We're going to build a four-axis palletizing robot arm for packing companies that run their own lines and pay for their own repairs. Their people lift cartons all day over two shifts. The arm has to carry 25 kg, gripper included, out to 1,800 mm from its turning axis. It must keep the cartons level and place them within ±0.5 mm. At 1.2 m out, the tool face must work anywhere from 200 to 1,300 mm above the floor. I want 280° of turn. Speeds are 175°/s at the base, 135 and 123°/s at the two arm joints, and 300°/s at the tool.

It bolts to floor plates we already have: eight M16 anchors on rectangles of 440 x 540 and 360 x 460 mm. Grippers use the ISO 9409-1-50-4-M6 face and need 24 V signals and 6 bar air at the wrist. Customers shift machines with a fork-lift, with tines 100 x 40 mm. The arm should weigh no more than 256 kg, the figure our transport and floor plans use. The cabinet stands apart and draws 7.33 kVA. The halls are dry, 5 to 40 °C, with carton fluff; IP40 is enough. A fitter with hand tools should change any motor in two hours, and running into an end stop should cost cheap parts, not a main one.

We expect to sell 400 a year, and the arm without its cabinet should cost us about €9,000 to make. We have machining, welding, sheet-metal and assembly shops. Around us are foundries, forges, moulders, extruders, gear cutters, heat treaters, platers and the usual bearing and drive suppliers. Tell me early if any of these numbers fight each other.

---

**What the pallet asks of the joints**

The longest reach sets the links. I put the shoulder 180 mm ahead of the turning axis and 502.6 mm up, make both links 760 mm, and set the tool axis 160 mm ahead of the wrist pivot. With the lower arm leaning 70° and the forearm level, reach is 180 + 760 sin 70° + 760 + 160 = 1,814 mm. Links of 700 mm would give 1,698 mm and fail.

At 1.2 m out, the lower arm leans 44° for the 200 mm layer and 10° for the 1,300 mm layer. The forearm then slopes 64° down and 16° up, inside its limits of 100° down and 30° up.

For the drives I take full speed in 0.3 s with 25 kg aboard.

**Keeping weight off the elbow**

A motor and reducer at the elbow would be simplest, but they weigh 10.5 + 14 kg. That adds 24.5 x 9.81 x 0.714 = 172 N m at the shoulder. I keep them on the turntable instead. They turn a 250 mm crank, and a push rod works a 250 mm tail on the forearm.

The price is rod force. With the elbow 70° from square, the crank's peak 2,000 N m gives 2,000 / (0.25 cos 70°) = 23.4 kN. A 30 x 3 mm tube, 760 mm between pins, buckles at about 84 kN. A 20 x 3 mm tube would buckle at 21 kN, so it is too small here. Each end has a double-row roller bearing with a static rating of 65 kN.

**Level cartons without another motor**

A driven wrist pitch would need one more servo, reducer and cable, against the cost aim. Two more parallelograms do the job: an upright rod, a bell crank at the elbow and a top rod. Both rods are the same 20 x 3 mm tube.

The top loop limits the forearm. Its leg stands at atan(140/128) = 47.6°, where the loop would pass dead centre. At 30° up it still has a lever of 190 sin 17.6° = 57 mm, so the payload's 39 N m puts 690 N in the rod.

**Torque needed and torque given**

- **Turning:** the stretched arm and load come to about 155 kg m². Reaching 175°/s in 0.3 s takes 155 x 10.2 = 1,580 N m, and the motor's own rotor some more, against a peak of 2,300.
- **Shoulder:** at 70° lean the weights ask about 470 N m, against 1,000 rated. A 2,500 N gas strut on a 187 mm lever gives back 467 N m there. Starting adds at most 67 x 0.76² x 7.85 = 304 N m, plus the share of the motor's own rotor, well within the peak of 2,800.
- **Elbow:** payload and wrist ask 35 x 9.81 x 0.76 = 261 N m, and the forearm about 30 more, against 720 rated. A start takes another 23 x 7.16 = 165 N m, plus its rotor's share, and the peak is 2,000.
- **Tool:** a 25 kg carton of 600 x 400 mm needs about 19 N m, against 39 rated.

Planetary reducers are cheaper, but 3 arc-minutes of play is 1.6 mm at full reach. The three large axes therefore use cycloidal reducers, and the tool a strain-wave unit with its own crossed-roller bearing.

**Ten lines through a turning joint**

Cables looped outside the base would snag over 280° of turn. I use a hollow reducer with a tube of 50 mm bore through it, lined with acetal to 45 mm. The motor stands 118 mm off centre and drives through 20 and 98 teeth. With the reducer's 21, the ratio is 102.9.

Four power or hybrid cables, four signal cables, an air hose and an earth lead are gripped in the base and again on the turntable. Between the grips, 155° of twist spreads over about 870 mm. The wrist's two cables and hose climb inside the lower arm, where a coil gives the elbow its slack. They leave the forearm by a side window.

**Castings, and where iron stays**

At 400 a year, sand patterns suit these shapes. Dies would cost too much, and weldments would need long fixturing and stress relief.

The lower arm, forearm and wrist are A356, because their weight is accelerated on every stroke. The turntable is ductile iron: it holds three drives and takes most of the blows from the stops. The crank and bell crank are ductile iron too, and the base is grey iron. Most castings have 1° of draft. The turntable and wrist housing keep square walls, formed between cores.

Both shoulder reducers' seats are finished in one holding. The crank also runs on a stub shaft in the lower arm, which makes one bearing more than the joint needs. The stub therefore has no pilot, its screws sit in wide holes and are tightened last, and its bearing has extra clearance.

Pins are tempered 42CrMo4, turned, and ground where bearings sit. Sheet parts are laser-cut.

**Pivots that can be rebuilt**

Elbow and wrist each run on two tapered roller bearings on one through pin. Tightening the fork's ears to set preload would bend cast aluminium. Instead, a sleeve floats in one ear and a screw draws it onto the pin against shims. The cups sit 0.025 to 0.06 mm tight in the forearm. At 40 °C the 55 mm seat opens only about 0.012 mm more than the cup.

The levelling joints use pairs of ball bearings, to be ordered sealed, that slide onto their journals.

**Ends of travel that cost only small parts**

Each large axis ends on polyurethane buffers. The turning axis is the hard one: ½ x 155 x 3.05² = 720 J, plus the motor's rotor. A 24 mm steel peg under the turntable meets one of two 52 mm buffers on the base. I expect a full-speed crash to spoil peg and buffer, and both unscrew. The shoulder's stop blocks stand in notches of cast ledges, so the ledge takes the blow and not the screws.

**Building and repairing**

The turning reducer, centre gear and turntable are joined first, lowered on the base and screwed from below. The elbow drive, crank and push rod follow, then the lower arm and its drive, strut, motors, forearm, wrist and levelling rods. The connector plate and base cover go on last.

All three large motors share one flange with four M10 screws, and two are identical. Each lifts out with its gear. The tool motor comes out with its plate and wave generator. Pins of 6 mm reset the first three axes, and a blade in two slots resets the tool. The arm must be propped before a shoulder or elbow motor comes off, because the brake goes with it. A steel brace that locks lower arm and forearm to the turntable, wherever a dead motor has left them, must be supplied for this. It has to hold both ways, since at 70° lean the strut lifts an unloaded arm with 467 - (470 - 25 x 9.81 x 0.714) = 172 N m.

**Check against the brief**

- **Payload 25 kg:** met on peak torque; fatigue of the castings is to be tested.
- **Two shifts a day:** not shown. The base's mean torque against its 820 N m rating, and the lives of reducers, bearings and cables, have to be worked out.
- **Reach:** met, 1,814 mm.
- **Working heights at 1.2 m:** met at both ends.
- **Turn:** met, 310°.
- **Speeds:** met, one motor at a time. At 3,000 rpm the base would give only 174.9°/s, so its drive must be set to allow 3,002 rpm, as 175 x 102.9 / 6 = 3,001. The others have 149, 128 and 360°/s available.
- **Level cartons:** met by geometry. The upright rod stands outboard of the bell crank and twists it slightly, so tilt under load is to be tested.
- **±0.5 mm:** to be tested. Play in the first gear pair is worth about 0.14 mm at full reach. Each arc-minute in the reducer adds 0.53 mm, so its order must limit the play.
- **256 kg:** missed. The parts add up to about 293 kg, of which turntable and drives are 131. Iron there buys strength and low cost. To lose 37 kg, base and turntable must be redrawn in A356, and their weight, stiffness, price and strength under the stops' blows worked out again. If that breaks the €9,000, can your plans take 293 kg?
- **7.33 kVA:** to be tested. Motor ratings total 8.4 kW, so it relies on the axes not all running at full rating together. The drives must cap their sum, and the cycle be worked out under that cap.
- **IP40 and 5 to 40 °C:** to be tested.
- **Floor plate, air and 24 V:** met, with 18 mm holes on both rectangles, an 8 mm hose with 10 bar unions and an eight-pole 24 V socket.
- **Tool face:** met on threads, pin hole, 31.5 mm bore and 63 mm outside. The flange is 120 mm across, so a gripper that centres on its outside wouldn't fit a plain face. A 63 mm step, 6 mm high, takes it, and the screw heads around the step lie 1 mm below its foot, clear of the gripper's rim.
- **Fork-lift:** met on size. The pockets are about 130 mm wide beside the drum, with about 65 mm of height above the ribs. Balance is to be tested.
- **Motor change in two hours:** missed at shoulder and elbow, where no motor can safely come off without the brace. Its fixing points, its lengths for every pose and its strength have to be worked out. The other two motors are to be tested. The shoulder reducer is slower, as its screws lie inside the lower arm's foot and need an angle nutrunner.
- **Cheap crashes:** to be tested, since buffer behaviour is only estimated. Stopping 720 J in half of 52 mm means about 28 kN on the peg on average, and more at the peak; what that does to base, turntable and shoulder bearings must be calculated before release.
- **€9,000:** not costed; every part must be priced before release. Sand castings, iron in the base and turntable, shared motors and rod tube, and levelling without a motor serve it.

The first castings must be sectioned, above all the turntable, whose thick spots may not feed well.

Not yet in the model that follows:

- **Brace:** holds up release.
- **Lighter castings:** hold it up until they are drawn or you accept 293 kg.

design.py (build123d, millimetres) builds the pieces and their assembly, and ends with product, the parts list, where each made piece names the folder of its shop programs. Its other words: bodies: what moves as one, the first standing still; joins: how the copies of a body hold; joints: a tree, each at 0 in the pose drawn; loops: pins that close a linkage; couples: gears, screws, belts and cables; cables: drawn only; order: each copy with the way it comes from, and how far; show: about six seconds of the product at work; stands: false if it is held, hung or bolted down; mounted: what a wall, door or bench holds; yearly: how many are made in a year; spec: the ratings, loads, sizes and flows of such a product; drives: what moves each axis; tools: tool points with their payload; unit: two parts of one bought reducer or screw; tolerances: datums, sizes and fits that matter, by piece. Part 1 of 5:

FILE: design.py
"""Four-axis palletizing robot, 25 kg at 1800 mm. Pieces are drawn with the front toward +x and the left side toward +y."""

import math
from collections import namedtuple
from functools import cache

from build123d import *
from build123d import draft as taper


UP, DOWN, LEFT, RIGHT, FRONT, BACK = (0, 0, 1), (0, 0, -1), (0, 1, 0), (0, -1, 0), (1, 0, 0), (-1, 0, 0)
HERE, CENTRE = Location(), ((0, 0),)
Round = namedtuple("Round", "x y r")  # a boss that an outline runs round
Turned = namedtuple("Turned", "outside inside rounds mouth", defaults=[(), (0, 0), 0])  # (diameter, length) steps down from z = 0; radii on the first step and the bore
Ring = namedtuple("Ring", "bore d width")
Screws = namedtuple("Screws", "m length spots stack sink washer fine", defaults=[0, Ring(0, 0, 0), 0])  # stack: from the outer face to the tapped one; fine: a pitch
Block = namedtuple("Block", "length width height screws")
Motor = namedtuple("Motor", "frame notch body cap_d cap spigot_d spigot shaft_d shaft key sockets screws")
Reducer = namedtuple("Reducer", "case_d carrier_d input_d start length lobes flange_d case_screws carrier_screws")


def facing(way, x=0, y=0, z=0):
    """A place whose z points out of a face."""
    return Plane((x, y, z), LEFT if abs(way[0]) else FRONT, way).location


def polar(r, degrees):
    return r * math.cos(math.radians(degrees)), r * math.sin(math.radians(degrees))


def circle(d, count, start=0):
    return tuple(polar(d / 2, start + k * 360 / count) for k in range(count))


def grid(across, along):
    return tuple((x * across / 2, y * along / 2) for x, y in ((1, 1), (-1, 1), (-1, -1), (1, -1)))


# ---- Shop standards
PITCH = {3: 0.5, 4: 0.7, 5: 0.8, 6: 1, 8: 1.25, 10: 1.5, 12: 1.75}
TAP_DRILL = {3: 2.5, 4: 3.3, 5: 4.2, 6: 5, 8: 6.8, 10: 8.5, 12: 10.2}
CLEARANCE = {3: 3.4, 4: 4.5, 5: 5.5, 6: 6.6, 8: 9, 10: 11, 12: 13.5}
HEAD = {3: 5.5, 4: 7, 5: 8.5, 6: 10, 8: 13, 10: 16, 12: 18}
COUNTERBORE = {3: 6, 4: 8, 5: 10, 6: 11, 8: 15, 10: 18, 12: 20}
KEY_SIZE = {3: 2.5, 4: 3, 5: 4, 6: 5, 8: 6, 10: 8, 12: 10}
KEY_RISE = {5: 2, 10: 3}  # a parallel key above its shaft, by width
DRAFT = 1
LEAD, SHEET, PAD_CORNER, LARGEST_DRILLED = 0.5, 3, 3, 20
SLIP, PRESS, TIGHT = 0.04, 0.05, 0.01  # a pilot's play, a press fit, and a bearing ring's grip (k5, N7)
SLIDE, KEYED_PLAY = 0.01, 0.02  # a bearing ring that slides on (g6, G7); H7/h6, a gear on a motor's shaft or a reducer in its seat
GRIP = 0.03  # the least size of a roller bearing's seat under its ring (N6, N7)
CUP_GRIP = 0.06  # the same in aluminium (R6), which still grips at 70 degrees C
SHORT = 0.5  # a journal or a land ends this far short of the rings that are clamped

# ---- Skeleton
J2_X, J2_Z = 180, 502.6
ARM = 760  # lower arm, forearm and all three rods
TAIL = 250  # forearm tail and crank
J4_X, FLANGE_Z = 160, -166
HORN, LUG = (128, 140), (-200, 112)  # legs of the levelling parallelograms
PUSH_Y, TOP_Y, UPRIGHT_Y = 22, 83, 179  # middle of the push rod; inner faces of the levelling rods' bearing eyes
STANCE = Rot(0, 0, -90)  # the robot stands with its arm along -y
SHOULDER = STANCE * Pos(J2_X, 0, J2_Z)
ELBOW = SHOULDER * Pos(0, 0, ARM)
WRIST = ELBOW * Pos(ARM, 0, 0)

# ---- Bearings, seals and washers
B6902, B6002, B6804, B6005 = Ring(15, 28, 7), Ring(15, 32, 9), Ring(20, 32, 7), Ring(25, 47, 12)
B32004, B32006 = Ring(20, 42, 15), Ring(30, 55, 17)
NNF5005, B22205, HK4516 = Ring(25, 47, 30), Ring(25, 52, 23), Ring(45, 52, 16)
ELBOW_SEAL, INPUT_SEAL, TUBE_SEAL, WAVE_SEAL = Ring(40, 55, 8), Ring(50, 65, 8), Ring(60, 75, 8), Ring(25, 35, 7)
WASHER_6, WASHER_10 = Ring(6.4, 17, 3), Ring(10.5, 28, 4)  # DIN 6340, on the end of a journal
PLAIN_5, PLAIN_6, PLAIN_8 = Ring(5.3, 10, 1), Ring(6.4, 12, 1.6), Ring(8.4, 16, 1.6)  # ISO 7089, 300 HV
SERRATED_5, SERRATED_6, EARTH_WASHER = Ring(5.3, 10, 0.6), Ring(6.4, 11, 0.7), Ring(6.4, 18, 1.6)  # DIN 6798 A; ISO 7093
SEALING_RING, SMALL_SEALING_RING = Ring(12.2, 18, 1.5), Ring(5.2, 9, 1)  # DIN 7603
ELBOW_SHIM, WRIST_SHIM = Ring(20, 28, 2), Ring(13, 19, 2)  # DIN 988, stacked from 0.3 to 4 in steps of 0.05 to preload a tapered pair
CORD, GROOVE_DEPTH, GROOVE_WIDTH, GROOVE_AT = 2, 1.6, 2.7, 3
PLUG = Screws(10, 8, CENTRE, 0, fine=1)  # DIN 906 M10 x 1: it tightens on its taper of 1:16, which is drawn parallel
PORT_RING = Ring(12, 16, 1.5)  # the recess of a grease port's O-ring
PORT_D, ZERO_PIN_D = PLUG.m - PLUG.fine, 6

# ---- Servo motors; a socket is (height above the flange, its foot and its tip from the axis, diameter)
MOTOR_SCREWS = Screws(10, 30, circle(165, 4, 45), 16)  # IEC 60072 flange FF165, shaft 32 x 58
MAIN_MOTOR = Motor(140, 24, 255, 100, 44, 130, 3.5, 32, 58, 10, ((185, 70, 102, 28), (274, 50, 94, 24)), MOTOR_SCREWS)
J3_MOTOR = MAIN_MOTOR._replace(body=192, sockets=((140, 70, 108, 28), (211, 50, 94, 24)))
J4_MOTOR = Motor(60, 10, 114, 44, 18, 50, 3, 14, 30, 5, ((62, 30, 38, 14),), Screws(4, 14, circle(70, 4, 45), 7))
J3_TILT = 30

# ---- Cycloidal reducers, measured from the carrier's face toward the motor
J1_MOTOR_ANGLE, DRAIN_ANGLE, DRAIN_R = 236, 130, 88
GROUP_ANGLES = (90, 210, 330)
GROUP = (*((76, 13 * k) for k in range(-2, 3)), (54, -11), (54, 11))  # radius and angle of one group of arm screws
KIDNEY = ((0, 100, 80), Round(-33, 68, 13), Round(-12, 54, 14), Round(12, 54, 14), Round(33, 68, 13))
J1 = Reducer(290, 200, 100, 9, 84, 21, 0, Screws(12, 60, circle(262, 12, 15), 75, 36), Screws(12, 35, circle(160, 12, 15 - DRAIN_ANGLE), 18, 2))
J2 = Reducer(224, 186, 32, 9, 92, 39, 270, Screws(8, 50, circle(248, 16), 34, 8.5, PLAIN_8),
             Screws(10, 60, tuple(polar(r, a + g) for g in GROUP_ANGLES for r, a in GROUP), 41))
J3 = Reducer(190, 156, 32, 9, 92, 39, 236, Screws(8, 50, circle(212, 12), 34, 8.5, PLAIN_8), Screws(10, 40, circle(124, 12, 15), 42, 22))
J1_RING = 228  # the O-ring in the J1 case's face, inside its screws
CARRIER_DOWEL, CARRIER_DOWEL_SPOT = Ring(0, 10, 20), polar(80, DRAIN_ANGLE + 180)
CARRIER_Z, CARRIER_Y, PILOT = 137, 134, 3
CASE_FLANGE, OUTPUT_SEAL_AT = 16, 17
INPUT_TIP = 66  # where the input gear ends in the reducer
HUB_GAP, HUB_LENGTH, STEM_D, KEYWAY_LENGTH, KEY_PLAY, INPUT_SEAL_SEAT = 4, 64, 30, 36, 0.3, 9
THROW_HOLES, CRANKSHAFT_D, CRANK_THROW_D, PLANET_D, PLANET_AT = circle(82, 6, 30), 14, 18, 49.9, 72  # first stage of J2 and J3
CRANKSHAFTS = THROW_HOLES[::2]
MAIN_BEARINGS_AT, DISCS_AT, DISC_WIDTH, ECCENTRIC, CARRIER_END = (18, 63), (36, 49), 12, 1.3, 84

# ---- Base
PLATE_X, PLATE_Y, PLATE_CORNER, PLATE_TOP = 510, 610, 50, 36
FOOT_X, FOOT_Y, FOOT_HEIGHT, FOOT_CORNER = 105, 130, 16, 20
PLATE_RIM, PLATE_WEB = 12, 9
DRUM_D, DRUM_TOP, BASE_WALL = 322, 155, 10
DRUM = ((0, 30), (DRUM_D / 2 + 14, 30), (DRUM_D / 2 + 14, PLATE_TOP - 0.5), (DRUM_D / 2 + 2.5, PLATE_TOP + 1, 10), (DRUM_D / 2, DRUM_TOP, 4), (0, DRUM_TOP))
DECK_Z = CARRIER_Z - J1.carrier_screws.stack
FORK_WIDTH, FORK_TOP, TUNNEL_IN, CORE_PRINT = 160, 135, 120, 14
BASE_PARTING = PLATE_TOP - 5
RIB_ANGLES = (50, 130, 230, 310)
RIB, RIB_OUTLINE = 16, ((150, 28), (246, 28), (245, 45, 7), (194, 58, 80), (170, 120, 7), (150, 120))
BOX_X, BOX_LENGTH, BOX_WIDTH, BOX_TOP = -245, 200, 220, 148
BOX_MOUTH, BOX_ROOMS, BOX_END = 196, (92, 80), -100  # its width; the heights of box and passage, and their inner end
SILL_TOP = 42  # a sill across the box's mouth, which the connector plate laps
SILL = ((BOX_X - 50, PLATE_TOP), (BOX_X + 18, PLATE_TOP), (BOX_X + BASE_WALL, SILL_TOP, 3), (BOX_X - 50, SILL_TOP))
DECK_EDGE = ((0, 110), (149, 110), (171, 132), (0, 132))  # the box is cored up to this slope, so that deck and roof meet in an even wall
ANCHOR_D, ANCHORS = 18, grid(440, 540) + grid(360, 460)
DOWEL_D, DOWELS = 8, grid(440, 460)
UNDER_DECK, ON_PLATE = facing(DOWN, z=DECK_Z), facing(UP, z=PLATE_TOP)
UNDER_FEET = [facing(DOWN) * Pos(*spot) for spot in grid(PLATE_X - FOOT_X, PLATE_Y - FOOT_Y)]
J1_ZERO, J1_ZERO_BOSS_D = polar(162, 145), 20  # a pin through the turntable's rim into this boss sets J1's zero
DRAIN = Rot(0, 0, DRAIN_ANGLE) * facing(FRONT, DRUM_D / 2 + 1, 0, (DECK_Z + CARRIER_Z) / 2)  # J1's grease leaves through carrier and deck
DRAIN_LENGTH = DRUM_D / 2 - DRAIN_R + 12
COVER_D, COVER_Z, COVER_SCREWS = 332, 25, Screws(5, 10, circle(316, 8), 2)  # shuts the drum from below, on a machined rim
UNDER_RIM, UNDER_COVER = facing(DOWN, z=COVER_Z), facing(DOWN, z=-COVER_SCREWS.stack)

# ---- Connector plate and battery board
PANEL = Block(218, 106, 3, Screws(5, 12, grid(208, 76), 3))
ON_PANEL = facing(BACK, BOX_X - PANEL.height, 0, 91) * Rot(0, 0, 180)
RECEPTACLE = Block(44.5, 44.5, 3, Screws(3, 6, grid(34.9, 34.9), 3))  # MS3100, shell 24, with its cable clamp
RECEPTACLE_D, RECEPTACLE_HOLE, RECEPTACLE_BACK, RECEPTACLE_SPOT = 38, 39, 46, (-50, 17)
BULKHEAD = Block(140, 43, 4, Screws(4, 8, grid(130, 32), 4))  # heavy-duty connector, bulkhead housing of size 24 B
BULKHEAD_SPOT, BULKHEAD_HEIGHT, BULKHEAD_BACK, BULKHEAD_HOLE = (-26, -29), 28, 24, (112, 35, 3)
AIR_D, AIR_HOLE, AIR_BACK, AIR_HEXAGON, AIR_SPOT = 14, 14.5, 18, 17, (10, 20)  # a push-in bulkhead union, M14 x 1
BOARD = Block(36, 74, 1.6, Screws(3, 6, grid(28, 66), 1.6))
BOARD_SPOT, BOARD_PLUG, STANDOFF = (72, -9), (13, 0), 12
BOARD_HOLE_D, HOLDER_PEG_D, HOLDER_PEGS = 3.2, 2.6, ((-1.5, 23.25), (-13.5, -23.25))

# ---- Harness
POWER_CABLE, HYBRID_CABLE, SIGNAL_CABLE, LEAD_D, HOSE_D = 12, 8, 6, 3.5, 8
CLIP_BORES, CLIP_WIDTH, CLIP_WALL, CLIP_SCREW = (25, 19, 48, 16), 12, 2.5, Screws(5, 10, CENTRE, 1.6)  # right cheek, rear frame, base, wrist
GROMMET_HOLES, GROMMET_GRIP, GROMMET_LIP = (((-3, 5), HYBRID_CABLE), ((-3, -6), SIGNAL_CABLE), ((6, -1), HOSE_D)), 0.8, 2
BELLY_GROMMET_Z, GROMMET_LENGTHS = -38, (22, 12, 8)
# Nine lines lie in a ring round the earth lead. One grommet grips them in the base and one on the turntable; between these they run once round
# the drum and up the lined tube, so that J1's 155 degrees twist 870 mm
LANES = (*zip(circle(30, 9), (HYBRID_CABLE, SIGNAL_CABLE, *(POWER_CABLE, SIGNAL_CABLE) * 3, HOSE_D)), ((0, 0), LEAD_D))
HARNESS_D, HARNESS_GRIP = CLIP_BORES[2], CLIP_WIDTH + 2
LOOP_Z, LOOP_ANGLE = 108, 190
LOOP = ((52, 45, 0),) * 2 + ((52, 45, 90),) * 3 + ((125, 60, 90),) + ((114, 60, 90),) * 3  # radius, angle and plane of each bend, back from the tube
WRIST_POST, WRIST_POST_SPOT, WRIST_CLIP_ANGLE = Block(30, 8, 8, CLIP_SCREW), (47, -17), 42  # a hexagon spacer: length, flats, stud

# ---- J1 gears and cable tube
MODULE, PINION_TEETH, GEAR_TEETH, FACE_WIDTH, BACKLASH = 2, 20, 98, 20, 0.08
J1_MOTOR_XY = polar(MODULE * (PINION_TEETH + GEAR_TEETH) / 2, J1_MOTOR_ANGLE)
CASE_TOP = CARRIER_Z + J1.length
GEAR_FLOOR = CASE_TOP + 6  # the turntable runs on under the pinion, so that its face covers the O-ring all round
GEAR_Z, J1_MOTOR_Z, NEEDLE_TOP = GEAR_FLOOR + 2, 366, 296
GEAR_SCREWS = Screws(6, 20, circle(86, 6), 10)
GEAR = Turned(((MODULE * (GEAR_TEETH + 2), FACE_WIDTH),), ((170, FACE_WIDTH - GEAR_SCREWS.stack), (72, GEAR_SCREWS.stack)))
SHAFT_WEB = 16
SHAFT_SCREW = Screws(12, 35, CENTRE, SHAFT_WEB + SEALING_RING.width)
TUBE_TOP, TUBE_SEAT_D, TUBE_BORE = 266, 58, 50
TUBE_GROOVE, TUBE_GROOVE_Z, TUBE_CORD = Ring(56.2, 61, 4), 150, 3  # the O-ring between tube and carrier
CABLE_TUBE = Turned(((TUBE_SEAL.bore, TUBE_TOP - TUBE_GROOVE_Z - TUBE_GROOVE.width), (TUBE_GROOVE.bore, TUBE_GROOVE.width),
                     (TUBE_SEAL.bore, TUBE_GROOVE_Z - CARRIER_Z), (TUBE_SEAT_D + PRESS, CARRIER_Z - DECK_Z)), ((TUBE_BORE, TUBE_TOP - DECK_Z),))
TUBE_LINER = Turned(((TUBE_SEAT_D, 3), (TUBE_BORE + 2 * PRESS, 154)), ((45, 157),), mouth=1.5)
ON_J1_MOTOR = facing(UP, *J1_MOTOR_XY, J1_MOTOR_Z) * Rot(0, 0, -90)

# ---- Turntable; an outline is (x, z, corner radius), anticlockwise as seen from the right
DISC_D, DISC_Z, DISC_TOP = 348, 216, 260
DISC_COVE = ((168, 224), (173.5, 224), (175, 246, 16), (200, 253), (168, 253))  # from the rim into the underside of cheeks and apron
GEAR_ROOM_D, GEAR_ROOM_TOP, HUMP_D, HUMP_TOP, PORT_WALL = 234, 252, 104, 274, 13
GEAR_MOUTH_D, NEEDLE_WEB, NEEDLE_WAY_D = 216, 19, 48
HARNESS_CAP, HARNESS_CAP_SCREWS = Turned(((98, HARNESS_GRIP),), ((HARNESS_D, HARNESS_GRIP),)), Screws(5, 16, circle(84, 3, 70), HARNESS_GRIP, 6)
DISC_POCKET, DISC_POCKET_ARCS = ((151, 210), (166, 210), (166, 246, 5), (151, 246, 5)), ((114, 26), (150, 96))  # from below; start and angle
CHEEK_IN, CHEEK_WEB, CHEEK_OUT, CHEEK_RECESS = 156, 192, 204, 14
RIGHT_RING, LEFT_RING, RING_LIP, RING_COVE = 139, 122, 8, 10
RIGHT_CHEEK = ((-20, 232, 4), (70, 246, 100), (204, 250, 12), (250, 328, 150), (306, 384, 60), (314, 470, 4), (70, 470, 4), (36, 318, 200), (8, 264, 30), (-20, 260, 4))
LEFT_CHEEK = ((-20, 232, 4), (70, 246, 100), (204, 250, 12), (246, 334, 120), (328, 394, 4), (300, 432, 60), (298, 490, 4), (160, 420, 4), (158, 364, 30), (124, 286, 8), (8, 286, 4), (0, 263, 8), (-20, 260, 4))
LEFT_WINDOW = ((152, 284, 5), (182, 284, 5), (208, 370, 5), (186, 366, 5))
BLANKING_SCREW, ON_BLANKING_SCREW = Screws(8, 10, CENTRE, 9, 9), facing(LEFT, 217, CHEEK_WEB, 353)  # shuts the thread of the transport brace
LEFT_POCKET = ((136, 274, 8), (198, 274, 8), (236, 342, 60), (308, 395, 5), (280, 440, 8), (172, 440, 8), (170, 358, 30))
RIGHT_POCKET = ((34, 274, 8), (198, 274, 8), (238, 337, 100), (294, 391, 40), (296, 440, 8), (78, 440, 8))
CHEEK_DISH = ((70, 284, 12), (200, 284, 12), (215, 400, 12), (92, 400, 12))
FRAME_IN, FRAME_OUT = 154, 174
LUG_X, LUG_Z = J2_X + LUG[0], J2_Z + LUG[1]
REAR_FRAME = ((8, 270, 4), (120, 270, 4), (120, 570, 4), (112, 599, 4), (89, 586, 24), Round(LUG_X, LUG_Z, 24), (2, 540, 100), (22, 370, 300))
FRAME_WINDOW = ((60, 286, 8), (170, 286, 8), (170, 520, 8), (66, 535), (70, 561, 16), (30, 578, 12), (62, 380, 300))
APRON = ((60, 246), (203, 251, 11), (247, 330, 120), (278, 356, 2), (269.5, 362.5, 2), (238.5, 336, 120), (196, 261, 8), (60, 257))
# the apron's edge runs into each cheek in a cove, given up its slope and along y
APRON_COVE, APRON_COVE_WALL = ((-6, 120), (-3, 120), (0, 155.5, 24), (28, 156.5), (28, 162), (-6, 162)), 9
BALANCER_LOW, BALANCER_HIGH, BALANCER_Y, BALANCER_LUG_Y = 187, 605, -128, -186
BALANCER_LUG = ((118, 610, 3), (272, 596, 3), (222, 646, 80), Round(J2_X, J2_Z + BALANCER_LOW, 23))
ZERO_LUG, ZERO_LUG_WIDTH = ((154, 614, 3), (206, 614, 3), Round(J2_X, 634, 11)), 18
ON_ZERO_LUG = facing(LEFT, J2_X, CHEEK_IN + 4 + ZERO_LUG_WIDTH, ZERO_LUG[2].y)
PEDESTAL_D, PEDESTAL_BORE, THROAT_D, PINION_WAY_D, SEAT_PLATE = 108, 86, 56, 50, 16
SEAT_EDGE = 1.5  # the seats of J1's motor and of the crank's buffer have cast round edges, as no chamfer mill passes under the lugs
ON_RIGHT_CHEEK, ON_LEFT_CHEEK = facing(RIGHT, J2_X, -CHEEK_OUT, J2_Z), facing(LEFT, J2_X, CHEEK_OUT, J2_Z)

# ---- Stops: an axis's buffer is met within 3 degrees past the end of its range, gives half its height before metal meets, and is renewed after a crash
STOP_R, NOSE_D = 183, 60
NOSE = (Round(STOP_R, 0, NOSE_D / 2), (172, 32, 18), (159, 64), (159, -64), (172, -32, 18))
PEG_SOCKET_D, PEG_SOCKET, ON_PEG_SCREW = 28, 29, facing(UP, STOP_R, 0, DISC_Z + 46)
PEG = Turned(((24, 25), (52, 4), (PEG_SOCKET_D - SLIP, PEG_SOCKET - 1)), rounds=(0, 4))
PEG_SCREW = Screws(12, 30, CENTRE, 17, 4)  # draws the peg's collar up against the nose, so that a blow doesn't prise on the socket
BUFFER = Block(60, 30, 18, Screws(5, 16, ((-23, 0), (-9, 0)), 18, 9))  # both screws lie beside the lug's path
ELBOW_PAD = Block(54, 34, 20, Screws(5, 16, circle(26, 2), 20, 16))
TAIL_PAD = Block(72, 56, 24, Screws(5, 16, circle(40, 2), 24, 19))  # for the forearm's tail
HORN_BUFFER = Block(28, 22, 17, Screws(4, 16, circle(14, 2), 17, 9))  # catches the wrist when a levelling rod is off
# J1's stop is a post on a foot that is let into the base; its buffers stand square to the peg's path, their screws below it
J1_STOP, J1_BUFFER = Block(116, 50, 20, Screws(10, 25, grid(92, 24), 20, 11)), Block(48, 40, 52, Screws(5, 16, ((-7, -12), (7, -12)), 52, 44))
J1_STOP_R, J1_STOP_Z, J1_STOP_CORNER, J1_STOP_SUNK, J1_STOP_PLAY, J1_STOP_ANGLE = 190, BOX_TOP + 2, 12, 4, 0.1, 20.5
J2_STOP = Block(54, 30, 60, Screws(12, 60, ((-7, 0), (15, 0)), 60, 19))
J2_STOP_R, J2_STOP_Y = 156, -183  # the block's threads are tapped right through its ledge
J2_STOP_ANGLES = ((2, -1), (131, 1))  # each buffer's face, anticlockwise from +x, and the side on which its block lies
# each block stands in a notch of a ledge on the ring, which takes the blow; the ledge is (along the buffer's face, behind it)
STOP_LEDGE, NOTCH_DEPTH, NOTCH_RELIEF = ((60, 13, 3), (172, 13, 3), (172, 79, 4), (56, 126, 3)), 32, 12
CRANK_BUFFER = Block(70, 36, 24, Screws(5, 16, circle(44, 2), 24, 17))  # the crank lands on it at a slope of 31 degrees
UNDER_CRANK_BUFFER = facing(UP, -33, 84, 317) * Rot(0, 0, 90)
CRANK_POST_WINDOW = (40, 34, 10, 84, 283)
# A buffer on the crank's heel meets a ledge of the left ring 4 degrees before the horn's buffer is met, so that the levelling rods take none
# of J3's torque. The outlines stand as they meet, before they are swung back about J2
HEEL_BUFFER, HEEL_SLOPE, HEEL_SWING, HEEL_R = Block(54, 21, 20, Screws(5, 16, circle(24, 2), 20, 16)), -100.5, 15, 125
HEEL_LEDGE = ((-16, 98), (20, 98), (20, 122, 10), (0, 153, 5), (-16, 153, 1))
HEEL_LEDGE_FRONT = ((130.5, 90), (192, 90), (192, 117), (154, 155, 8), (130.5, 155))
HEEL_ROOT = ((0, 0), (56, 140), (-112, 140))  # the ring's recess is filled in this sector
HEEL_COVE = ((-38, 114), (-10, 110), (-10, 142), (-15.5, 142), (-18, 123, 14))
HEEL_FACE, HEEL_Y = HEEL_LEDGE[0][0] - HEEL_BUFFER.height, 151.5
HEEL = ((-58, 94, 4), (HEEL_FACE, 94, 3), (HEEL_FACE, 155, 3), (-56, 155, 4))
HEEL_EAR, HEEL_EAR_IN = ((-66, 40, 5), (0, 40, 5), (48, 146, 5), (-61, 162, 7)), 106

# ---- Motor adapters, measured from the motor's face
J2_ADAPTER, J3_ADAPTER, ADAPTER_DISC, ADAPTER_RECESS = 120, 100, 18, 7
NECK_D, NECK_BORE, NECK_RIB, PLUG_INSET = 98, 80, 10, 16
PLUG_ANGLES = {J2: (90,), J3: (0, 270)}  # J2's grease leaves through the middle of the lower arm's foot

# ---- Lower arm, about J2
ARM_PARTING = -6
ARM_SIDE = (Round(0, 0, 108), (84, 215, 500), (78, 590, 200), (50, 680, 150), Round(0, ARM, 48), (-41, 650, 300), (-30, 560, 300), (-29, 170, 110))
ARM_FRONT = ((-120, -130), (84, -130), (84, 135, 50), (54, 185, 90), (54, 560, 160), (88, 650, 120), (88, 830), (-92, 830), (-92, 650, 120), (-66, 565, 160), (-66, 190, 70), (-120, 132, 36))
FOOT_IN, FOOT_LEFT, CROTCH, FOOT_SEAT_D = -96, 60, 129, 184
FOOT_GAP = ((FOOT_IN - 1, -150), (FOOT_LEFT, -150), (FOOT_LEFT, CROTCH, 10), (FOOT_IN - 1, CROTCH, 10))
LEFT_EAR = (Round(0, 0, 86), (104, 90, 100), (104, 200, 5), (-104, 200, 5), (-104, 90, 100))
EAR_IN, FORK_LIP, FORK_FLOOR, FORK_BACK = 68, 630, 618, -21
PAD_SEAT = ((42, 591), (64, 550))
FORK_GAP = ((-54, 470), (47, 470), (47, 572, 160), (EAR_IN, 652, 100), (EAR_IN, 850), (-EAR_IN, 850), (-EAR_IN, 652, 100), (-54, 572, 160))
FORK_CUT = ((FORK_BACK, FORK_FLOOR, 3), (22, FORK_FLOOR, 1), (22, FORK_LIP, 2), (28, FORK_LIP, 3), *PAD_SEAT, (84, 480), (130, 480), (130, 850), (-90, 850),
            (-90, 493), (FORK_BACK, 493, 4))
# on each side of the cable guide, the fork's floor rises to its lip and runs into the ear in a cove; seen from the front, then from the side
EAR_ROOTS = (((32, 612), (76, 612), (76, 660), (69, 660), (61.5, 631, 18), (32, 628, 3)),
             ((-76, 612), (-44, 612), (-44, 628, 3), (-64, 631, 18), (-69, 660), (-76, 660)))
EAR_ROOT_SIDE = ((-20.5, 610), (34.5, 610), (22, 645, 10), (8, 660), (-8, 660), (-20.5, 630, 10))
TAIL_ROOM = ((-70, 540), (-32, 540), (-26, 640, 20), (-70, 660))  # off the left ear, for the tail's way into its pad
TAIL_ROOM_Y, TAIL_ROOM_COVE = 72, 6
TAIL_RUN_OUT = (*TAIL_ROOM[:2], (-27.5, 615, 60), (-70, 700))  # right through the ear, where that is too narrow to keep a lip
ARM_HOLLOW = ((-20, 150, 8), (76, 150, 8), (70, 486, 60), (51, 543, 40), (20, 609, 7), (-13, 609, 7), (-7, 556, 40), (-7, 492, 20), (-21, 470, 20))
ARM_HOLLOW_Y = (-57, 45)
DIAMOND_X, DIAMOND_Z, DIAMOND_PITCH = 23, 229, 80
DIAMOND = ((0, -42, 1.5), (18, 0, 2), (0, 24, 2), (-18, 0, 2))
CABLE_HOLE_D, ARM_CABLE_HOLE = 40, (10, -30)
COIL_AT, COIL_R, COIL_RISE = (27, ARM_PARTING, 225), 26, 38  # a set coil that draws the cables' slack back, and its rise in a quarter turn
GUIDE, GUIDE_BORE, GUIDE_ROUND = Block(70, 36, 12, Screws(5, 12, circle(54, 2), 12, 7)), 24, 5  # the cables leave the hollow through it
UNDER_GUIDE, GUIDE_WAY_D = facing(UP, 2, ARM_PARTING, FORK_FLOOR) * Rot(0, 0, 90), 32
FOOT_BOSS_D, ARM_STOP_Y = 204, -152  # the stop lug reaches over the reducer's case, to 4 short of the cheek
ARM_STOP = tuple((*polar(r, angle), 4) for r, angle in ((96, 98.5), (98, 74.5), (165, 74.5), (165, 98.5)))
STUB_BOSSES = ((110, 44), (78, 28))  # diameter and the y of its face
STUB_Y, ELBOW_RIGHT_Y, ELBOW_LEFT_Y, ELBOW_BOSS_D = 86, -106, 90, 91
ELBOW_ZERO_R, ELBOW_ZERO_Y = 53, -86  # a pin through lug and forearm sets J3's zero
ELBOW_ZERO_LUG = ((-20, ARM + 38, 3), (20, ARM + 38, 3), Round(0, ARM + ELBOW_ZERO_R, 8))
BALANCER_BOSS_D, BALANCER_BOSS_Y, STRUT_SOCKET = 50, -100, 26
UNDER_TAIL_PAD = facing(BACK, FORK_BACK, 9, ARM - 234)

# ---- Crank, about J2
CRANK_D, CRANK_IN, CRANK_PARTING, CRANK_OUT, CRANK_BOSS_D, CRANK_BOSS_IN = 170, 92, 112, 122, 62, 42
CRANK_SIDE = (Round(0, 0, 54), Round(-TAIL, 0, 25))
CRANK_FLANK = 128
CRANK_PLAN = ((-300, 48), (-222, 48, 20), (-146, 93, 60), (80, 93), (80, CRANK_FLANK), (-176, CRANK_FLANK, 40), (-212, 120, 20), (-300, 120))
STUB_ROOM_D, STUB_ROOM = 96, 12
UNDER_HEEL_BUFFER = (Rot(0, HEEL_SLOPE - HEEL_SWING, 0) * facing(FRONT, HEEL_FACE, CRANK_FLANK, HEEL_R) * Rot(0, DRAFT, 0)
                     * Pos(HEEL_Y - CRANK_FLANK - HEEL_BUFFER.width / 2, 0) * Rot(0, 0, 90))

# ---- Forearm, about the elbow
FOREARM_HALF, FOREARM_WALL, HUB_D, HUB_HALF, NOSE_HALF = 44, 7, 84, 65, 45
FOREARM_SIDE = (Round(-TAIL, 0, 37), (-135, -8, 70), Round(0, 0, 46), (170, -16, 600), Round(ARM, 0, 41), (60, 111, 900), (-110, 72, 300), (-190, 40, 200))
TAIL_HALF, TAIL_BOSS_D, NOSE_BOSS_D = 44, 70, 74
FOREARM_PLAN = ((-300, PUSH_Y - 42), (-140, PUSH_Y - 42, 80), (-60, -FOREARM_HALF, 80), (820, -FOREARM_HALF), (820, FOREARM_HALF), (-70, FOREARM_HALF, 80), (-150, PUSH_Y + 42, 80), (-300, PUSH_Y + 42))
HOLLOW_X, SLEEVE_D = (-205, 715), 70
TAIL_SLOT, TAIL_SLOT_SIDE = 40, ((-320, -70, 6), (-135, -70, 6), (-165, -8, 10), (-212, 20, 10), (-222, 70, 6), (-320, 70, 6))
WINDOW, WINDOW_AT, WINDOW_RIM = (28, 24), (640, 10), 5
BELLY_HOLE_D, BELLY_HOLE = 28, (52, ARM_PARTING)  # its core stands just clear of the hub's sleeve
BELLY_ANVIL = (80, 20, 8, 195, -15)  # a thicker wall where the belly lands on its pad
USER_PAD = Block(30, 60, 12, Screws(6, 12, circle(40, 2, 90), 0))  # for the user's own fittings
USER_PAD_FEED, USER_PAD_WALL = ((-40, -26), (-8, -10), (-40, -10)), 18  # inside, a gusset feeds each pad from a riser on the right wall
ON_USER_PADS = [facing(UP, x, 0, z) for x, z in ((175, 104), (355, 86))]

# ---- Bell crank, about the elbow
BELL_IN, BELL_HUB_Y, BELL_HUB_D, BELL_PARTING, BELL_WEB = 101, 158, 78, 119, 12
BELL_BOSS_IN, BELL_BOSS_OUT, BELL_BOSS_D = 111, 145, 52
BELL_SIDE = (Round(0, 0, 46), (62, 50, 60), (112, 106, 20), Round(*HORN, 24), (-30, 170, 700), Round(*LUG, 24), (-160, 78, 30), (-96, 50, 200))
BELL_WINDOW = ((-42, 42, 8), (0, 56, 50), (34, 46, 8), (104, 140, 9), (-30, 145, 700), (-174, 116, 6), (-167, 101, 6), (-92, 70, 200))
# bow and rear leg have a deep rib on the inner side, against the twist from the upright rod; seen from above
BELL_RIB_Y, BELL_WEB_IN = 96, BELL_PARTING - BELL_WEB / 2
BELL_RIB_PLAN = ((-260, BELL_RIB_Y - 1), (-76, BELL_RIB_Y - 1), (-52, BELL_IN + 1, 20), (0, BELL_IN + 1, 20), (40, BELL_WEB_IN, 40),
                 (180, BELL_WEB_IN), (180, BELL_HUB_Y), (-260, BELL_HUB_Y))

# ---- Wrist, about its pivot
BOWL_R, BOWL_IN, BOWL_TOP, BOWL_BOTTOM, J4_SEAT_Z = 67, 51, -48, -96, -78
COLLAR_D, COLLAR_Z, J4_SEAT_D, J4_BORE = 122, -104, 93, 63
ZERO_FLAT, ZERO_SLOT, ZERO_LENGTHS = 0.6, 3, (7, 12)  # a blade laid in the slots of collar and tool flange sets J4's zero
WRIST_BOSS_D, WRIST_BOSS_Y, HORN_BOSS_D, HORN_BOSS_IN = 68, 80, 58, 38
RIGHT_EAR = (Round(0, 0, 39), (82, BOWL_BOTTOM, 10), (J4_X, BOWL_BOTTOM), (J4_X, BOWL_TOP), (104, BOWL_TOP, 100))
HORN_SIDE = (Round(0, 0, 42), (78, BOWL_BOTTOM, 10), (J4_X, BOWL_BOTTOM), (J4_X, 70), (165, 72), Round(*HORN, 37))
HORN_WINDOW = ((134, 72, 5), (76, 94, 8), (39, 57, 10), (42, 6, 30), (80, -30, 60), (134, -50, 12))
BOWL_EDGE, HORN_FOOT = 3, BOWL_TOP - 5
HORN_SWEEP = ((J4_X, HORN_FOOT), (232, HORN_FOOT), (176, -10, 90), (165, 72), (J4_X, 72))
WRIST_FLOOR = ((84, BOWL_BOTTOM), (J4_X, BOWL_BOTTOM), (J4_X, -82), (68, -82, 2))
HORN_LUG, HORN_LUG_Y = ((102, 82, 2), (122, 78, 4), (122, 108, 4), (102, 114, 2)), 26
UNDER_HORN_BUFFER = facing(BACK, HORN_LUG[0][0], 38, 98) * Rot(0, 0, 90)
WRIST_PLUG, WRIST_PORT_D, WRIST_PORT_SPOT = facing(FRONT, J4_X + BOWL_R, 0, -84), 4, (0, -2)
BRACKET = Block(24, 46, 2, Screws(5, 12, ((2, -12), (2, 12)), 2, 0, PLAIN_5))
BRACKET_LEG, BRACKET_SPOT, TOOL_SOCKET_AT = 36, (112, -72), (11, 22)
AIR_OUTLET_SPOT = (-23, 0)  # beside the tool socket
TOOL_SOCKET_D, TOOL_SOCKET_HOLE, TOOL_SOCKET_BACK = 16, 16.4, 18
ON_BRACKET_LEG = facing(FRONT, BRACKET.height - BRACKET.length / 2, *TOOL_SOCKET_AT)

# ---- J4 strain wave unit
WAVE_FLANGE, WAVE_BODY_D, WAVE_LENGTH, WAVE_PILOT_D, WAVE_OUTPUT_D, WAVE_RATIO = Ring(0, 108, 10), 88, 42, 68, 86, 50
WAVE_BEARING, WAVE_BEARING_AT = Ring(64, 82, 11), 20
WAVE_SCREWS = Screws(5, 20, circle(98, 8, 22.5), WAVE_FLANGE.width)
WAVE_RING, WAVE_CAM_AT, WAVE_CAM, WAVE_WEB = 74, 4, 11, 8
WAVE_SHAFT_SCREW = Screws(5, 20, CENTRE, WAVE_WEB + SMALL_SEALING_RING.width)
# motor, plate and wave generator lift out of the wrist as one
PLATE_GROOVE, PLATE_SCREWS = Ring(58.2, J4_BORE, 4), Screws(5, 20, grid(74, 36), 8)
MOTOR_PLATE = Turned(((J4_SEAT_D - 1, PLATE_SCREWS.stack), (PLATE_GROOVE.bore, PLATE_GROOVE.width), (J4_BORE - SLIP, 2)),
                     ((J4_MOTOR.spigot_d, HUB_GAP), (WAVE_SEAL.d, WAVE_SEAL.width), (30, 3)))

# ---- Tool flange: ISO 9409-1-50-4-M6, its sizes
DRUM_LENGTH, DRUM_FLOOR = 60, COLLAR_Z - WAVE_LENGTH - FLANGE_Z
TOOL_STEP = 6  # a gripper may centre on the step's outside; the flange's screw heads lie below its foot
TOOL_FLANGE = Turned(((63, TOOL_STEP), (120, DRUM_LENGTH - TOOL_STEP)), ((31.5, DRUM_FLOOR), (WAVE_OUTPUT_D, PILOT), (112, DRUM_LENGTH - DRUM_FLOOR - PILOT)))
TOOL_SCREWS, TOOL_PIN_D, TOOL_PIN_SPOT = Screws(6, 10, circle(50, 4, 45), 0), 6, (25, 0)
FLANGE_SCREWS = Screws(5, 16, circle(74, 8, 22.5), DRUM_FLOOR, TOOL_STEP + 6)
FLANGE_DOWEL, FLANGE_DOWEL_SPOT = Ring(0, 5, 12), (37, 0)

# ---- Pivots. At elbow, tail and wrist one pin runs through the fork; its flange is the black cap on one ear. A sleeve floats in the
# other ear, under a plain cap, and a screw draws it onto the pin, so that the ears take none of the bearings' thrust


def cup(d, bore_d, length, floor, m):
    return Turned(((d - SLIP, length),), ((CLEARANCE[m], floor), (bore_d, length - floor)))


PIN_D, PUSH_PIN_D, STUD_D, ELBOW_PIN_D, CAP_SPIGOT = 25, 32, 24, ELBOW_SEAL.bore, 1
ELBOW_CONE_Y, WRIST_CONE_Y = HUB_HALF - ELBOW_SEAL.width - 1, NOSE_HALF - 6
ELBOW_SCREWS, BELL_PIN_SCREWS = Screws(6, 20, circle(78, 6, 30), 8), Screws(6, 16, circle(78, 6, 30), 10, 6.5)
TAIL_SCREWS, WRIST_SCREWS, CRANK_PIN_SCREWS = Screws(5, 16, circle(60, 6, 30), 6), Screws(6, 16, circle(52, 4), 6), Screws(5, 16, circle(47, 4), 6)
WRIST_JACKS, ELBOW_JACKS, CENTRE_HOLE = Screws(4, 6, circle(48, 2, 135), 0), Screws(5, 8, circle(78, 2, 60), 0), 2  # threads that lift a flange off
ELBOW_CAP, TAIL_CAP, WRIST_CAP = (Turned(((d, screws.stack), (hole - 0.1, CAP_SPIGOT)))
                                  for d, screws, hole in ((94, ELBOW_SCREWS, ELBOW_PIN_D), (72, TAIL_SCREWS, PUSH_PIN_D), (63, WRIST_SCREWS, PIN_D)))
ELBOW_SLEEVE, TAIL_SLEEVE, WRIST_SLEEVE = cup(ELBOW_PIN_D, B32006.bore, 33, 10, 12), cup(PUSH_PIN_D, NNF5005.bore, 18, 6, 8), cup(PIN_D, B32004.bore, 28, 6, 8)
ELBOW_DRAW, TAIL_DRAW, WRIST_DRAW = (Screws(m, length, CENTRE, shape.inside[0][1] + gap) for m, length, shape, gap in
                                     ((12, 30, ELBOW_SLEEVE, ELBOW_SHIM.width), (8, 20, TAIL_SLEEVE, 2 * SHORT), (8, 20, WRIST_SLEEVE, WRIST_SHIM.width)))
BELL_JOURNAL = 40
HUB_SEAT, NOSE_SEAT = HUB_HALF - ELBOW_CONE_Y + B32006.width, NOSE_HALF - WRIST_CONE_Y + B32004.width
BELL_SEAT = BELL_HUB_Y - BELL_IN - BELL_JOURNAL + B6005.width + SHORT
HUB_BORE, NOSE_BORE, BELL_BORE, CRANK_BORE = 48, 36, 42, 46
BELL_PIN = Turned(((B6005.bore - SLIDE, BELL_JOURNAL - SHORT), (31, 1), (ELBOW_CAP.outside[0][0], BELL_PIN_SCREWS.stack), (ELBOW_PIN_D - SLIP, ELBOW_LEFT_Y - ELBOW_CONE_Y),
                   (B32006.bore - SLIDE, 2 * ELBOW_CONE_Y + ELBOW_SLEEVE.outside[0][1] - ELBOW_DRAW.stack)))
TAIL_PIN = Turned((TAIL_CAP.outside[0], (PUSH_PIN_D - SLIP, TAIL_HALF - NNF5005.width / 2),
                   (NNF5005.bore - SLIDE, NNF5005.width + TAIL_SLEEVE.outside[0][1] - TAIL_DRAW.stack)))
WRIST_PIN = Turned((WRIST_CAP.outside[0], (PIN_D - SLIP, WRIST_BOSS_Y - WRIST_CONE_Y),
                    (B32004.bore - SLIDE, 2 * WRIST_CONE_Y + WRIST_SLEEVE.outside[0][1] - WRIST_DRAW.stack)))
CRANK_PIN = Turned(((59, CRANK_PIN_SCREWS.stack), (PUSH_PIN_D - KEYED_PLAY, CRANK_OUT - PUSH_Y - NNF5005.width / 2), (NNF5005.bore - SLIDE, NNF5005.width - SHORT)))
# The stub has no pilot: its bearing in the crank centres it, and its screws, in wide holes, are tightened last, with J2 at -20 degrees and the crank
# at -35, the middle of their strokes. Both reducers' seats are finished in line, and the bearing's C4 clearance takes what is left
STUB_FLANGE, STUB_HOLE_D, STUB_SEAT = 15, 7, B22205.width + 2
STUB_SCREWS = Screws(6, 70, circle(56, 8), STUB_Y - STUB_BOSSES[1][1], 0, PLAIN_6)
STUB_SHAFT = Turned(((B22205.bore + TIGHT, B22205.width), (31, CRANK_IN + STUB_ROOM - STUB_Y - STUB_FLANGE), (70, STUB_FLANGE)))
END_6, END_10 = (Screws(m, length, CENTRE, SHORT, 0, washer) for m, length, washer in ((6, 16, WASHER_6), (10, 20, WASHER_10)))
DUST_RING = Turned(((74, 4), (B32004.d - CUP_GRIP + 2 * PRESS, 5)), ((PIN_D + 0.5, 9),))  # the wrist's ears keep it in
BELL_CAP_SCREWS = Screws(4, 12, circle(66, 6, 30), 7, 4)
BELL_CAP = Turned(((BELL_HUB_D, BELL_CAP_SCREWS.stack), (B6005.d - 0.1, 2)))

# ---- Rods and their studs. Ball bearings are pressed into an eye by pairs, with a spacer between the inner rings, and slide onto the stud


def eye_shape(d, width, bearing, journal):
    seat = bearing.d - TIGHT
    return Turned(((d, width),), ((seat, width - journal + bearing.width + SHORT), (bearing.d - 4, journal - 2 * bearing.width - SHORT), (seat, bearing.width)))


def spacer_shape(bearing, journal, d):
    length = journal - 2 * bearing.width
    return Turned(((d, length),), ((bearing.bore + 0.2, length),))


EYE_D, EYE_WIDTH, EYE_JOURNAL, ROD_AT, ROD_D, ROD_WALL, ROD_SEAT = 46, 34, 23, 11.5, 20, 3, 19
ROD_SOCKET_D, VENT_D = 20.1, 4  # each tube is vented for welding
STUD_GAP = TOP_Y - WRIST_BOSS_Y  # between a stud's boss and the eye that turns on it
STUD_EYE_D, STUD_EYE_WIDTH = 50, 2 * (BELL_BOSS_IN - STUD_GAP - TOP_Y - ROD_AT)
ROD_EYE, STUD_EYE = eye_shape(EYE_D, EYE_WIDTH, B6902, EYE_JOURNAL), eye_shape(STUD_EYE_D, STUD_EYE_WIDTH, B6804, STUD_EYE_WIDTH)
EYE_SPACER, FRONT_SPACER, BELL_SPACER = spacer_shape(B6902, EYE_JOURNAL, 19), spacer_shape(B6804, STUD_EYE_WIDTH, 24.5), spacer_shape(B6005, BELL_JOURNAL, 32)
UPRIGHT_EYE, UPRIGHT_SPACER = eye_shape(EYE_D, EYE_WIDTH, B6002, EYE_JOURNAL), spacer_shape(B6002, EYE_JOURNAL, 20)
# the push rod is butt-welded right through its wall, on a bevelled neck whose spigot backs the root
PUSH_ROD_D, PUSH_ROD_SEAT, PUSH_NECK, PUSH_BEVEL, PUSH_SPIGOT = 30, 50, 36, 2.5, 8
PUSH_EYE_R, PUSH_EYE_WIDTH, PUSH_EYE_LIP = 32, 34, 2
PUSH_EYE_SIDE = (Round(0, 0, PUSH_EYE_R), (PUSH_NECK, -PUSH_EYE_WIDTH / 2), (PUSH_NECK, PUSH_EYE_WIDTH / 2))
ON_PUSH_SPIGOT, PUSH_SPIGOT_D = facing(FRONT, PUSH_ROD_SEAT + PUSH_SPIGOT, 0, -PUSH_EYE_WIDTH / 2), PUSH_ROD_D - 2 * ROD_WALL - 0.1
EYE_CAP_SCREWS, UPRIGHT_CAP_SCREWS = Screws(5, 12, circle(37, 4, 45), 4), Screws(3, 8, circle(38.5, 4), 5, 3)
EYE_CAP = Turned(((EYE_D, EYE_CAP_SCREWS.stack), (B6902.d - 0.1, CAP_SPIGOT)))
UPRIGHT_CAP = Turned(((EYE_D, UPRIGHT_CAP_SCREWS.stack), (B6002.d - 0.1, CAP_SPIGOT)))
FRONT_PIN = Turned((EYE_CAP.outside[0], (STUD_D - KEYED_PLAY, BELL_BOSS_OUT - BELL_BOSS_IN + STUD_GAP), (B6804.bore - SLIDE, STUD_EYE_WIDTH - SHORT)))
FRONT_PLATE_D, FRONT_PLATE_SCREWS = 23.5, Screws(5, 12, circle(11, 3, 30), SHEET + SHORT)
STUD_PLATE_D, STUD_PLATE, STUD_SHORT = 33, 5, 1.5  # the stud ends short, so that its plate bears on the boss
STUD_SCREWS = Screws(5, 16, circle(14, 3, 30), STUD_PLATE + STUD_SHORT)
LUG_PLATE_D, LUG_PLATE = 20, 2  # clamps the bearings in the upright rod's open lower eye
LUG_PLATE_SCREWS = Screws(4, 10, circle(8.5, 3, 90), LUG_PLATE + SHORT)
STUD_TIP = ((B6902.bore - SLIDE, EYE_JOURNAL - SHORT), (18, 1))
SHORT_STUD = Turned((*STUD_TIP, (34, STUD_GAP - 1), (STUD_D - SLIP, STUD_EYE_WIDTH - STUD_SHORT)))
HORN_STUD = Turned((*STUD_TIP, (EYE_D, STUD_GAP - 1), (STUD_D - SLIP, WRIST_BOSS_Y - HORN_BOSS_IN - STUD_SHORT)))
REAR_STUD_SCREWS = Screws(4, 12, circle(36, 4), 8, 4.5)
REAR_STUD = Turned((STUD_TIP[0], (20, UPRIGHT_Y - BELL_BOSS_OUT - REAR_STUD_SCREWS.stack), (48, REAR_STUD_SCREWS.stack),
                    (STUD_D - KEYED_PLAY, BELL_BOSS_OUT - BELL_BOSS_IN - STUD_SHORT)))
LUG_OUT = UPRIGHT_Y - STUD_GAP
LUG_IN, LUG_BOSS_D = LUG_OUT - STUD_EYE_WIDTH, 42

# ---- Balancer
BARREL_D, BARREL_LENGTH, STRUT_ROD_D, STRUT_EYE = 39, 278, 20, Ring(20, 38, 18)
# the piston stands clear of both its ends: with the arm upright, and with J2's buffer crushed flat
PISTON_D, PISTON_LENGTH, PISTON_AT, STRUT_STROKE, STRUT_RESERVE = 32, 12, -70, 200, 10
STRUT_FLANGE_SCREWS, STRUT_CAP_SCREWS = Screws(4, 12, circle(34, 4), 8, 4.5), Screws(4, 12, circle(12.5, 4), 7, 4)
STRUT_JOURNAL = STRUT_EYE.width + 0.4
E_CLIP, E_CLIP_GROOVE = Ring(15, 29, 1.5), 1.6  # DIN 6799, pushed on from the front

STRUT_PIN = Turned(((45, STRUT_FLANGE_SCREWS.stack), (STUD_D - SLIP, BALANCER_Y - BALANCER_LUG_Y - STRUT_JOURNAL / 2), (STRUT_EYE.bore - SLIP, STRUT_JOURNAL),
                    (E_CLIP.bore, E_CLIP_GROOVE), (STRUT_EYE.bore - SLIP, 4)))
STRUT_STUD = Turned(((STRUT_EYE.bore - SLIP, STRUT_JOURNAL), (STUD_D, BALANCER_BOSS_Y - BALANCER_Y - STRUT_JOURNAL / 2 - STRUT_FLANGE_SCREWS.stack), (45, STRUT_FLANGE_SCREWS.stack), (STUD_D - SLIP, 24)))
STRUT_CAP = Turned(((28, STRUT_CAP_SCREWS.stack),))


# ---- Sketches and features


def tangent(a, b):
    """The straight from circle a to circle b; a positive radius lies to its left."""
    heading = math.atan2(b.y - a.y, b.x - a.x) - math.asin((b.r - a.r) / math.dist(a[:2], b[:2]))
    out = Vector(math.sin(heading), -math.cos(heading))
    return Vector(a.x, a.y) + out * a.r, Vector(b.x, b.y) + out * b.r, out


def turns(corners, inset=0):
    """Start, end, heading and radius of each arc of an outline."""
    marks = [c if isinstance(c, Round) else Round(c[0], c[1], 0) for c in corners]
    sides = [tangent(a, b) for a, b in zip(marks, marks[1:] + marks[:1])]
    arcs = []
    for corner, (_, _, before), (_, _, after) in zip(corners, sides[-1:] + sides, sides):
        centre, radius = Vector(*corner[:2]), corner[2] if len(corner) > 2 else inset
        if not isinstance(corner, Round):
            radius = math.copysign(radius, before.cross(after).Z) if len(corner) > 2 else inset
            centre -= (before + after) * (radius / (1 + before.dot(after)))
        arcs.append((centre + before * (radius - inset), centre + after * (radius - inset), Vector(-before.Y, before.X), radius - inset))
    return arcs


def outline(corners, inset=0):
    """A sketch round bosses and through corners (x, y, radius), anticlockwise."""
    arcs = turns(corners, inset)
    with BuildSketch(mode=Mode.PRIVATE) as sketch:
        with BuildLine():
            for (start, end, heading, _), (onward, *_) in zip(arcs, arcs[1:] + arcs[:1]):
                if (end - start).length > 1e-6:
                    TangentArc(start, end, tangent=heading)
                Line(end, onward)
        make_face()
    return sketch.sketch


def on_edge(a, b, share, y):
    """A place that share of the way along a side outline's edge from corner a to corner b; its x points toward b."""
    start, end, out = tangent(Round(*a[:2], 0), Round(*b[:2], 0))
    (x, z, _), (u, w, _) = start + (end - start) * share, end - start
    return Plane((x, y, z), (u, 0, w), (out.X, 0, out.Y)).location


def oblong(length, width, radius, x=0, y=0):
    return [(x + u, y + v, radius) for u, v in grid(length, width)]


def swung(corners, degrees):
    """An outline turned anticlockwise about its origin."""
    return [(*tuple(Vector(x, y).rotate(Axis.Z, degrees))[:2], r) for x, y, r in corners]


def prism(plane, corners, start, end, draft=0, edge=0, both=False, inset=0, mode=Mode.ADD):
    """An outline drawn out from start to end along the plane's normal; edge rounds the far end, or both."""
    face = (plane.offset(start) * outline(corners, inset)).face()
    way = plane.z_dir * math.copysign(1, end - start)
    with BuildPart(mode=Mode.PRIVATE) as drawn:
        extrude(face, abs(end - start), way)
        if draft:
            taper([f for f in drawn.faces() if abs(f.normal_at().dot(way)) < 0.5], Plane(face.center(), z_dir=way), draft)
        if edge:
            fillet([e for f in drawn.faces() if (abs if both else float)(f.normal_at().dot(way)) > 0.999 for e in f.edges()], edge)
    add(drawn.part, mode=mode)


def slab(corners, y0, y1, **how):
    """A side outline (x, z), from y0 to y1."""
    prism(Plane.XZ, corners, -y0, -y1, **how)


def spun(points, place=HERE, mode=Mode.ADD):
    """A section (radius, z, corner radius) revolved about the place's z."""
    add(place * revolve(Plane.XZ * outline(points), Axis.Z, mode=Mode.PRIVATE), mode=mode)


def boss(place, d, depth, draft=0, mode=Mode.ADD):
    """A round boss whose face, d across, lies at the place."""
    spun(((0, -depth), (d / 2 + depth * math.tan(math.radians(draft)), -depth), (d / 2, 0), (0, 0)), place, mode)


def blend(casting, radius):
    """Fillets the root of the feature that was added last."""
    fillet(casting.edges(Select.NEW), radius)


def rim_edges(piece, place):
    """The outer edges of the flat face at the place."""
    plane = Plane(place)
    level = piece.faces().filter_by(plane).filter_by(lambda face: abs(plane.to_local_coords(face.center()).Z) < 0.01)
    return level.sort_by_distance(plane.origin)[0].outer_wire().edges()


def break_rims(piece, *places):
    """Chamfers the rims of machined faces, which a hand meets."""
    for place in places:
        chamfer(rim_edges(piece, place), LEAD)


def wall(steps, inside=False, rounds=(0, 0)):
    """The (radius, z) points down one wall of a turned piece, with a lead-in on every outer corner; rounds are radii at the first step's top and foot."""
    points, z, way = [], 0, -1 if inside else 1
    for k, (d, length) in enumerate(steps):
        rise = [way * (d - steps[n][0]) / 2 if 0 <= n < len(steps) else math.inf for n in (k - 1, k + 1)]
        top, foot = (LEAD if step > 1.5 * LEAD and not (inside and d <= LARGEST_DRILLED) else 0 for step in rise)
        points += [(d / 2, z, rounds[0])] if rounds[0] else [(d / 2 - way * top, z), (d / 2, z - top)]
        z -= length
        points += [(d / 2, z, rounds[1])] if rounds[1] else [(d / 2, z + foot), (d / 2 - way * foot, z)]
        rounds = (0, 0)
    return list(dict.fromkeys(points))


def height(shape, steps=None):
    """The length of a turned piece, or of its first steps."""
    return sum(length for _, length in shape.outside[:steps])


def turn(shape):
    spun((wall(shape.inside, True, (shape.mouth,) * 2) or [(0, 0), (0, -height(shape))]) + wall(shape.outside, rounds=shape.rounds)[::-1])


def bore(place, *steps):
    """A stepped seat (diameter, depth from the face) with a lead-in."""
    points, z = [(0, 0), (steps[0][0] / 2 + LEAD, 0)], -LEAD
    for d, depth in steps:
        points, z = points + [(d / 2, z), (d / 2, -depth)], -depth
    spun([(0, z), *points[::-1]], place, Mode.SUBTRACT)


def down(place, depth):
    return place * Pos(0, 0, -depth)


def drill(place, spots, d, depth):
    with Locations(*(place * Pos(*spot) for spot in spots)):
        Cylinder(d / 2, depth, align=(Align.CENTER, Align.CENTER, Align.MAX), mode=Mode.SUBTRACT)


def break_mouths(place, spots, d):
    """Chamfers the mouths of drilled holes."""
    with Locations(*(place * Pos(*spot, LEAD) for spot in spots)):
        Cone(d / 2 - LEAD, d / 2 + 2 * LEAD, 3 * LEAD, align=(Align.CENTER, Align.CENTER, Align.MAX), mode=Mode.SUBTRACT)


def thread_pitch(screws):
    return screws.fine or PITCH[screws.m]


def tap_drill(screws):
    return screws.m - screws.fine if screws.fine else TAP_DRILL[screws.m]


def thread_depth(screws):
    return math.ceil(screws.length + screws.sink - screws.washer.width - screws.stack + 2 * thread_pitch(screws))


def tap(place, screws, through=0):
    """Tapped holes in the face at the place: blind, or through a wall of that thickness."""
    drill(place, screws.spots, screws.m, through or thread_depth(screws))
    if not through:
        drill(place, screws.spots, tap_drill(screws), thread_depth(screws) + 2 * thread_pitch(screws))


def port(place, depth):
    """A grease way, tapped only as deep as its plug needs."""
    drill(place, CENTRE, PORT_D, depth)
    tap(place, PLUG)


def counterbore(screws):
    return max(COUNTERBORE[screws.m], screws.washer.d + 1)


def clear(place, screws, through=0):
    """Clearance holes, counterbored where the heads are sunk."""
    drill(place, screws.spots, CLEARANCE[screws.m], through or screws.stack)
    if screws.sink:
        drill(place, screws.spots, counterbore(screws), screws.sink)


def dowel_hole(place, spot, pin):
    drill(place, [spot], pin.d, pin.width / 2 + SHORT)


def zero_mark(place, d, length):
    """A flat with a round-bottomed slot on the +x side of a drum, from its end at the place."""
    flat = d / 2 - ZERO_FLAT
    prism(Plane(place), oblong(4, d / 2, 0, flat + 2), 0, -length, mode=Mode.SUBTRACT)
    drill(place, [(flat, 0)], ZERO_SLOT, length)


def teeth(count):
    """An involute spur gear of 20 degrees, with a tooth on +x."""
    pitch, pressure = MODULE * count / 2, math.radians(20)
    base, root, tip = pitch * math.cos(pressure), pitch - 1.25 * MODULE, pitch + MODULE + 0.2

    def half(r):
        roll = math.acos(min(base / r, 1))
        return math.degrees((math.pi * MODULE / 2 - BACKLASH) / (2 * pitch) + math.tan(pressure) - pressure - math.tan(roll) + roll)

    radii = [max(base, root) + (tip - max(base, root)) * k / 2 for k in range(3)]
    with BuildSketch(mode=Mode.PRIVATE) as sketch:
        with BuildLine():
            for middle in (k * 360 / count for k in range(count)):
                for side in (-1, 1):
                    ThreePointArc(*(polar(r, middle + side * half(r)) for r in radii))
                    if base > root:
                        Line(polar(root, middle + side * half(base)), polar(base, middle + side * half(base)))
                Line(polar(tip, middle - half(tip)), polar(tip, middle + half(tip)))
                Line(polar(root, middle + half(root)), polar(root, middle + 360 / count - half(root)))
        make_face()
    return sketch.sketch


# ---- Faces on which the pivots sit, each about its link's own joint
ON_ELBOW_RIGHT, ON_ELBOW_LEFT = facing(RIGHT, 0, ELBOW_RIGHT_Y, ARM), facing(LEFT, 0, ELBOW_LEFT_Y, ARM)
ON_FOOT, IN_FOOT = facing(RIGHT, y=-CARRIER_Y - PILOT), facing(LEFT, y=FOOT_IN) * Rot(0, 0, 180)
ON_STUB, IN_STUB = facing(LEFT, y=STUB_Y), facing(RIGHT, y=STUB_BOSSES[1][1])
ON_ELBOW_ZERO, ON_FOREARM_ZERO = facing(RIGHT, 0, ELBOW_ZERO_Y, ARM + ELBOW_ZERO_R), facing(RIGHT, 0, -FOREARM_HALF, ELBOW_ZERO_R)
ON_ARM_ZERO = facing(LEFT, 0, ARM_FRONT[2][0], ZERO_LUG[2].y - J2_Z)
ON_STRUT_BOSS = facing(RIGHT, 0, BALANCER_BOSS_Y, BALANCER_HIGH)
UNDER_PAD = on_edge(*PAD_SEAT[::-1], 0.5, ARM_PARTING) * Rot(0, 0, 90)
IN_FORK = ((UNDER_PAD, ELBOW_PAD, 16), (UNDER_TAIL_PAD, TAIL_PAD, 14), (UNDER_GUIDE, GUIDE, 9))  # what is screwed there, and the wall under it
ON_STRUT_LUG = facing(RIGHT, J2_X, BALANCER_LUG_Y, J2_Z + BALANCER_LOW)
ON_LUG = facing(LEFT, LUG_X, LUG_OUT, LUG_Z)
IN_HUMP, ON_HUMP, ON_NEEDLE_WEB = facing(DOWN, z=GEAR_ROOM_TOP), facing(UP, z=HUMP_TOP), facing(UP, *J1_MOTOR_XY, NEEDLE_TOP)
ON_DECK, ON_J1_ZERO = facing(UP, z=CARRIER_Z), facing(UP, *J1_ZERO, DRUM_TOP - 1)
ON_DISC_ZERO = facing(UP, *J1_ZERO, DISC_TOP - 2.5)
UNDER_NOSE, UNDER_TABLE = facing(DOWN, STOP_R, 0, DISC_Z), facing(DOWN, z=CASE_TOP) * Rot(0, 0, -J1_MOTOR_ANGLE)
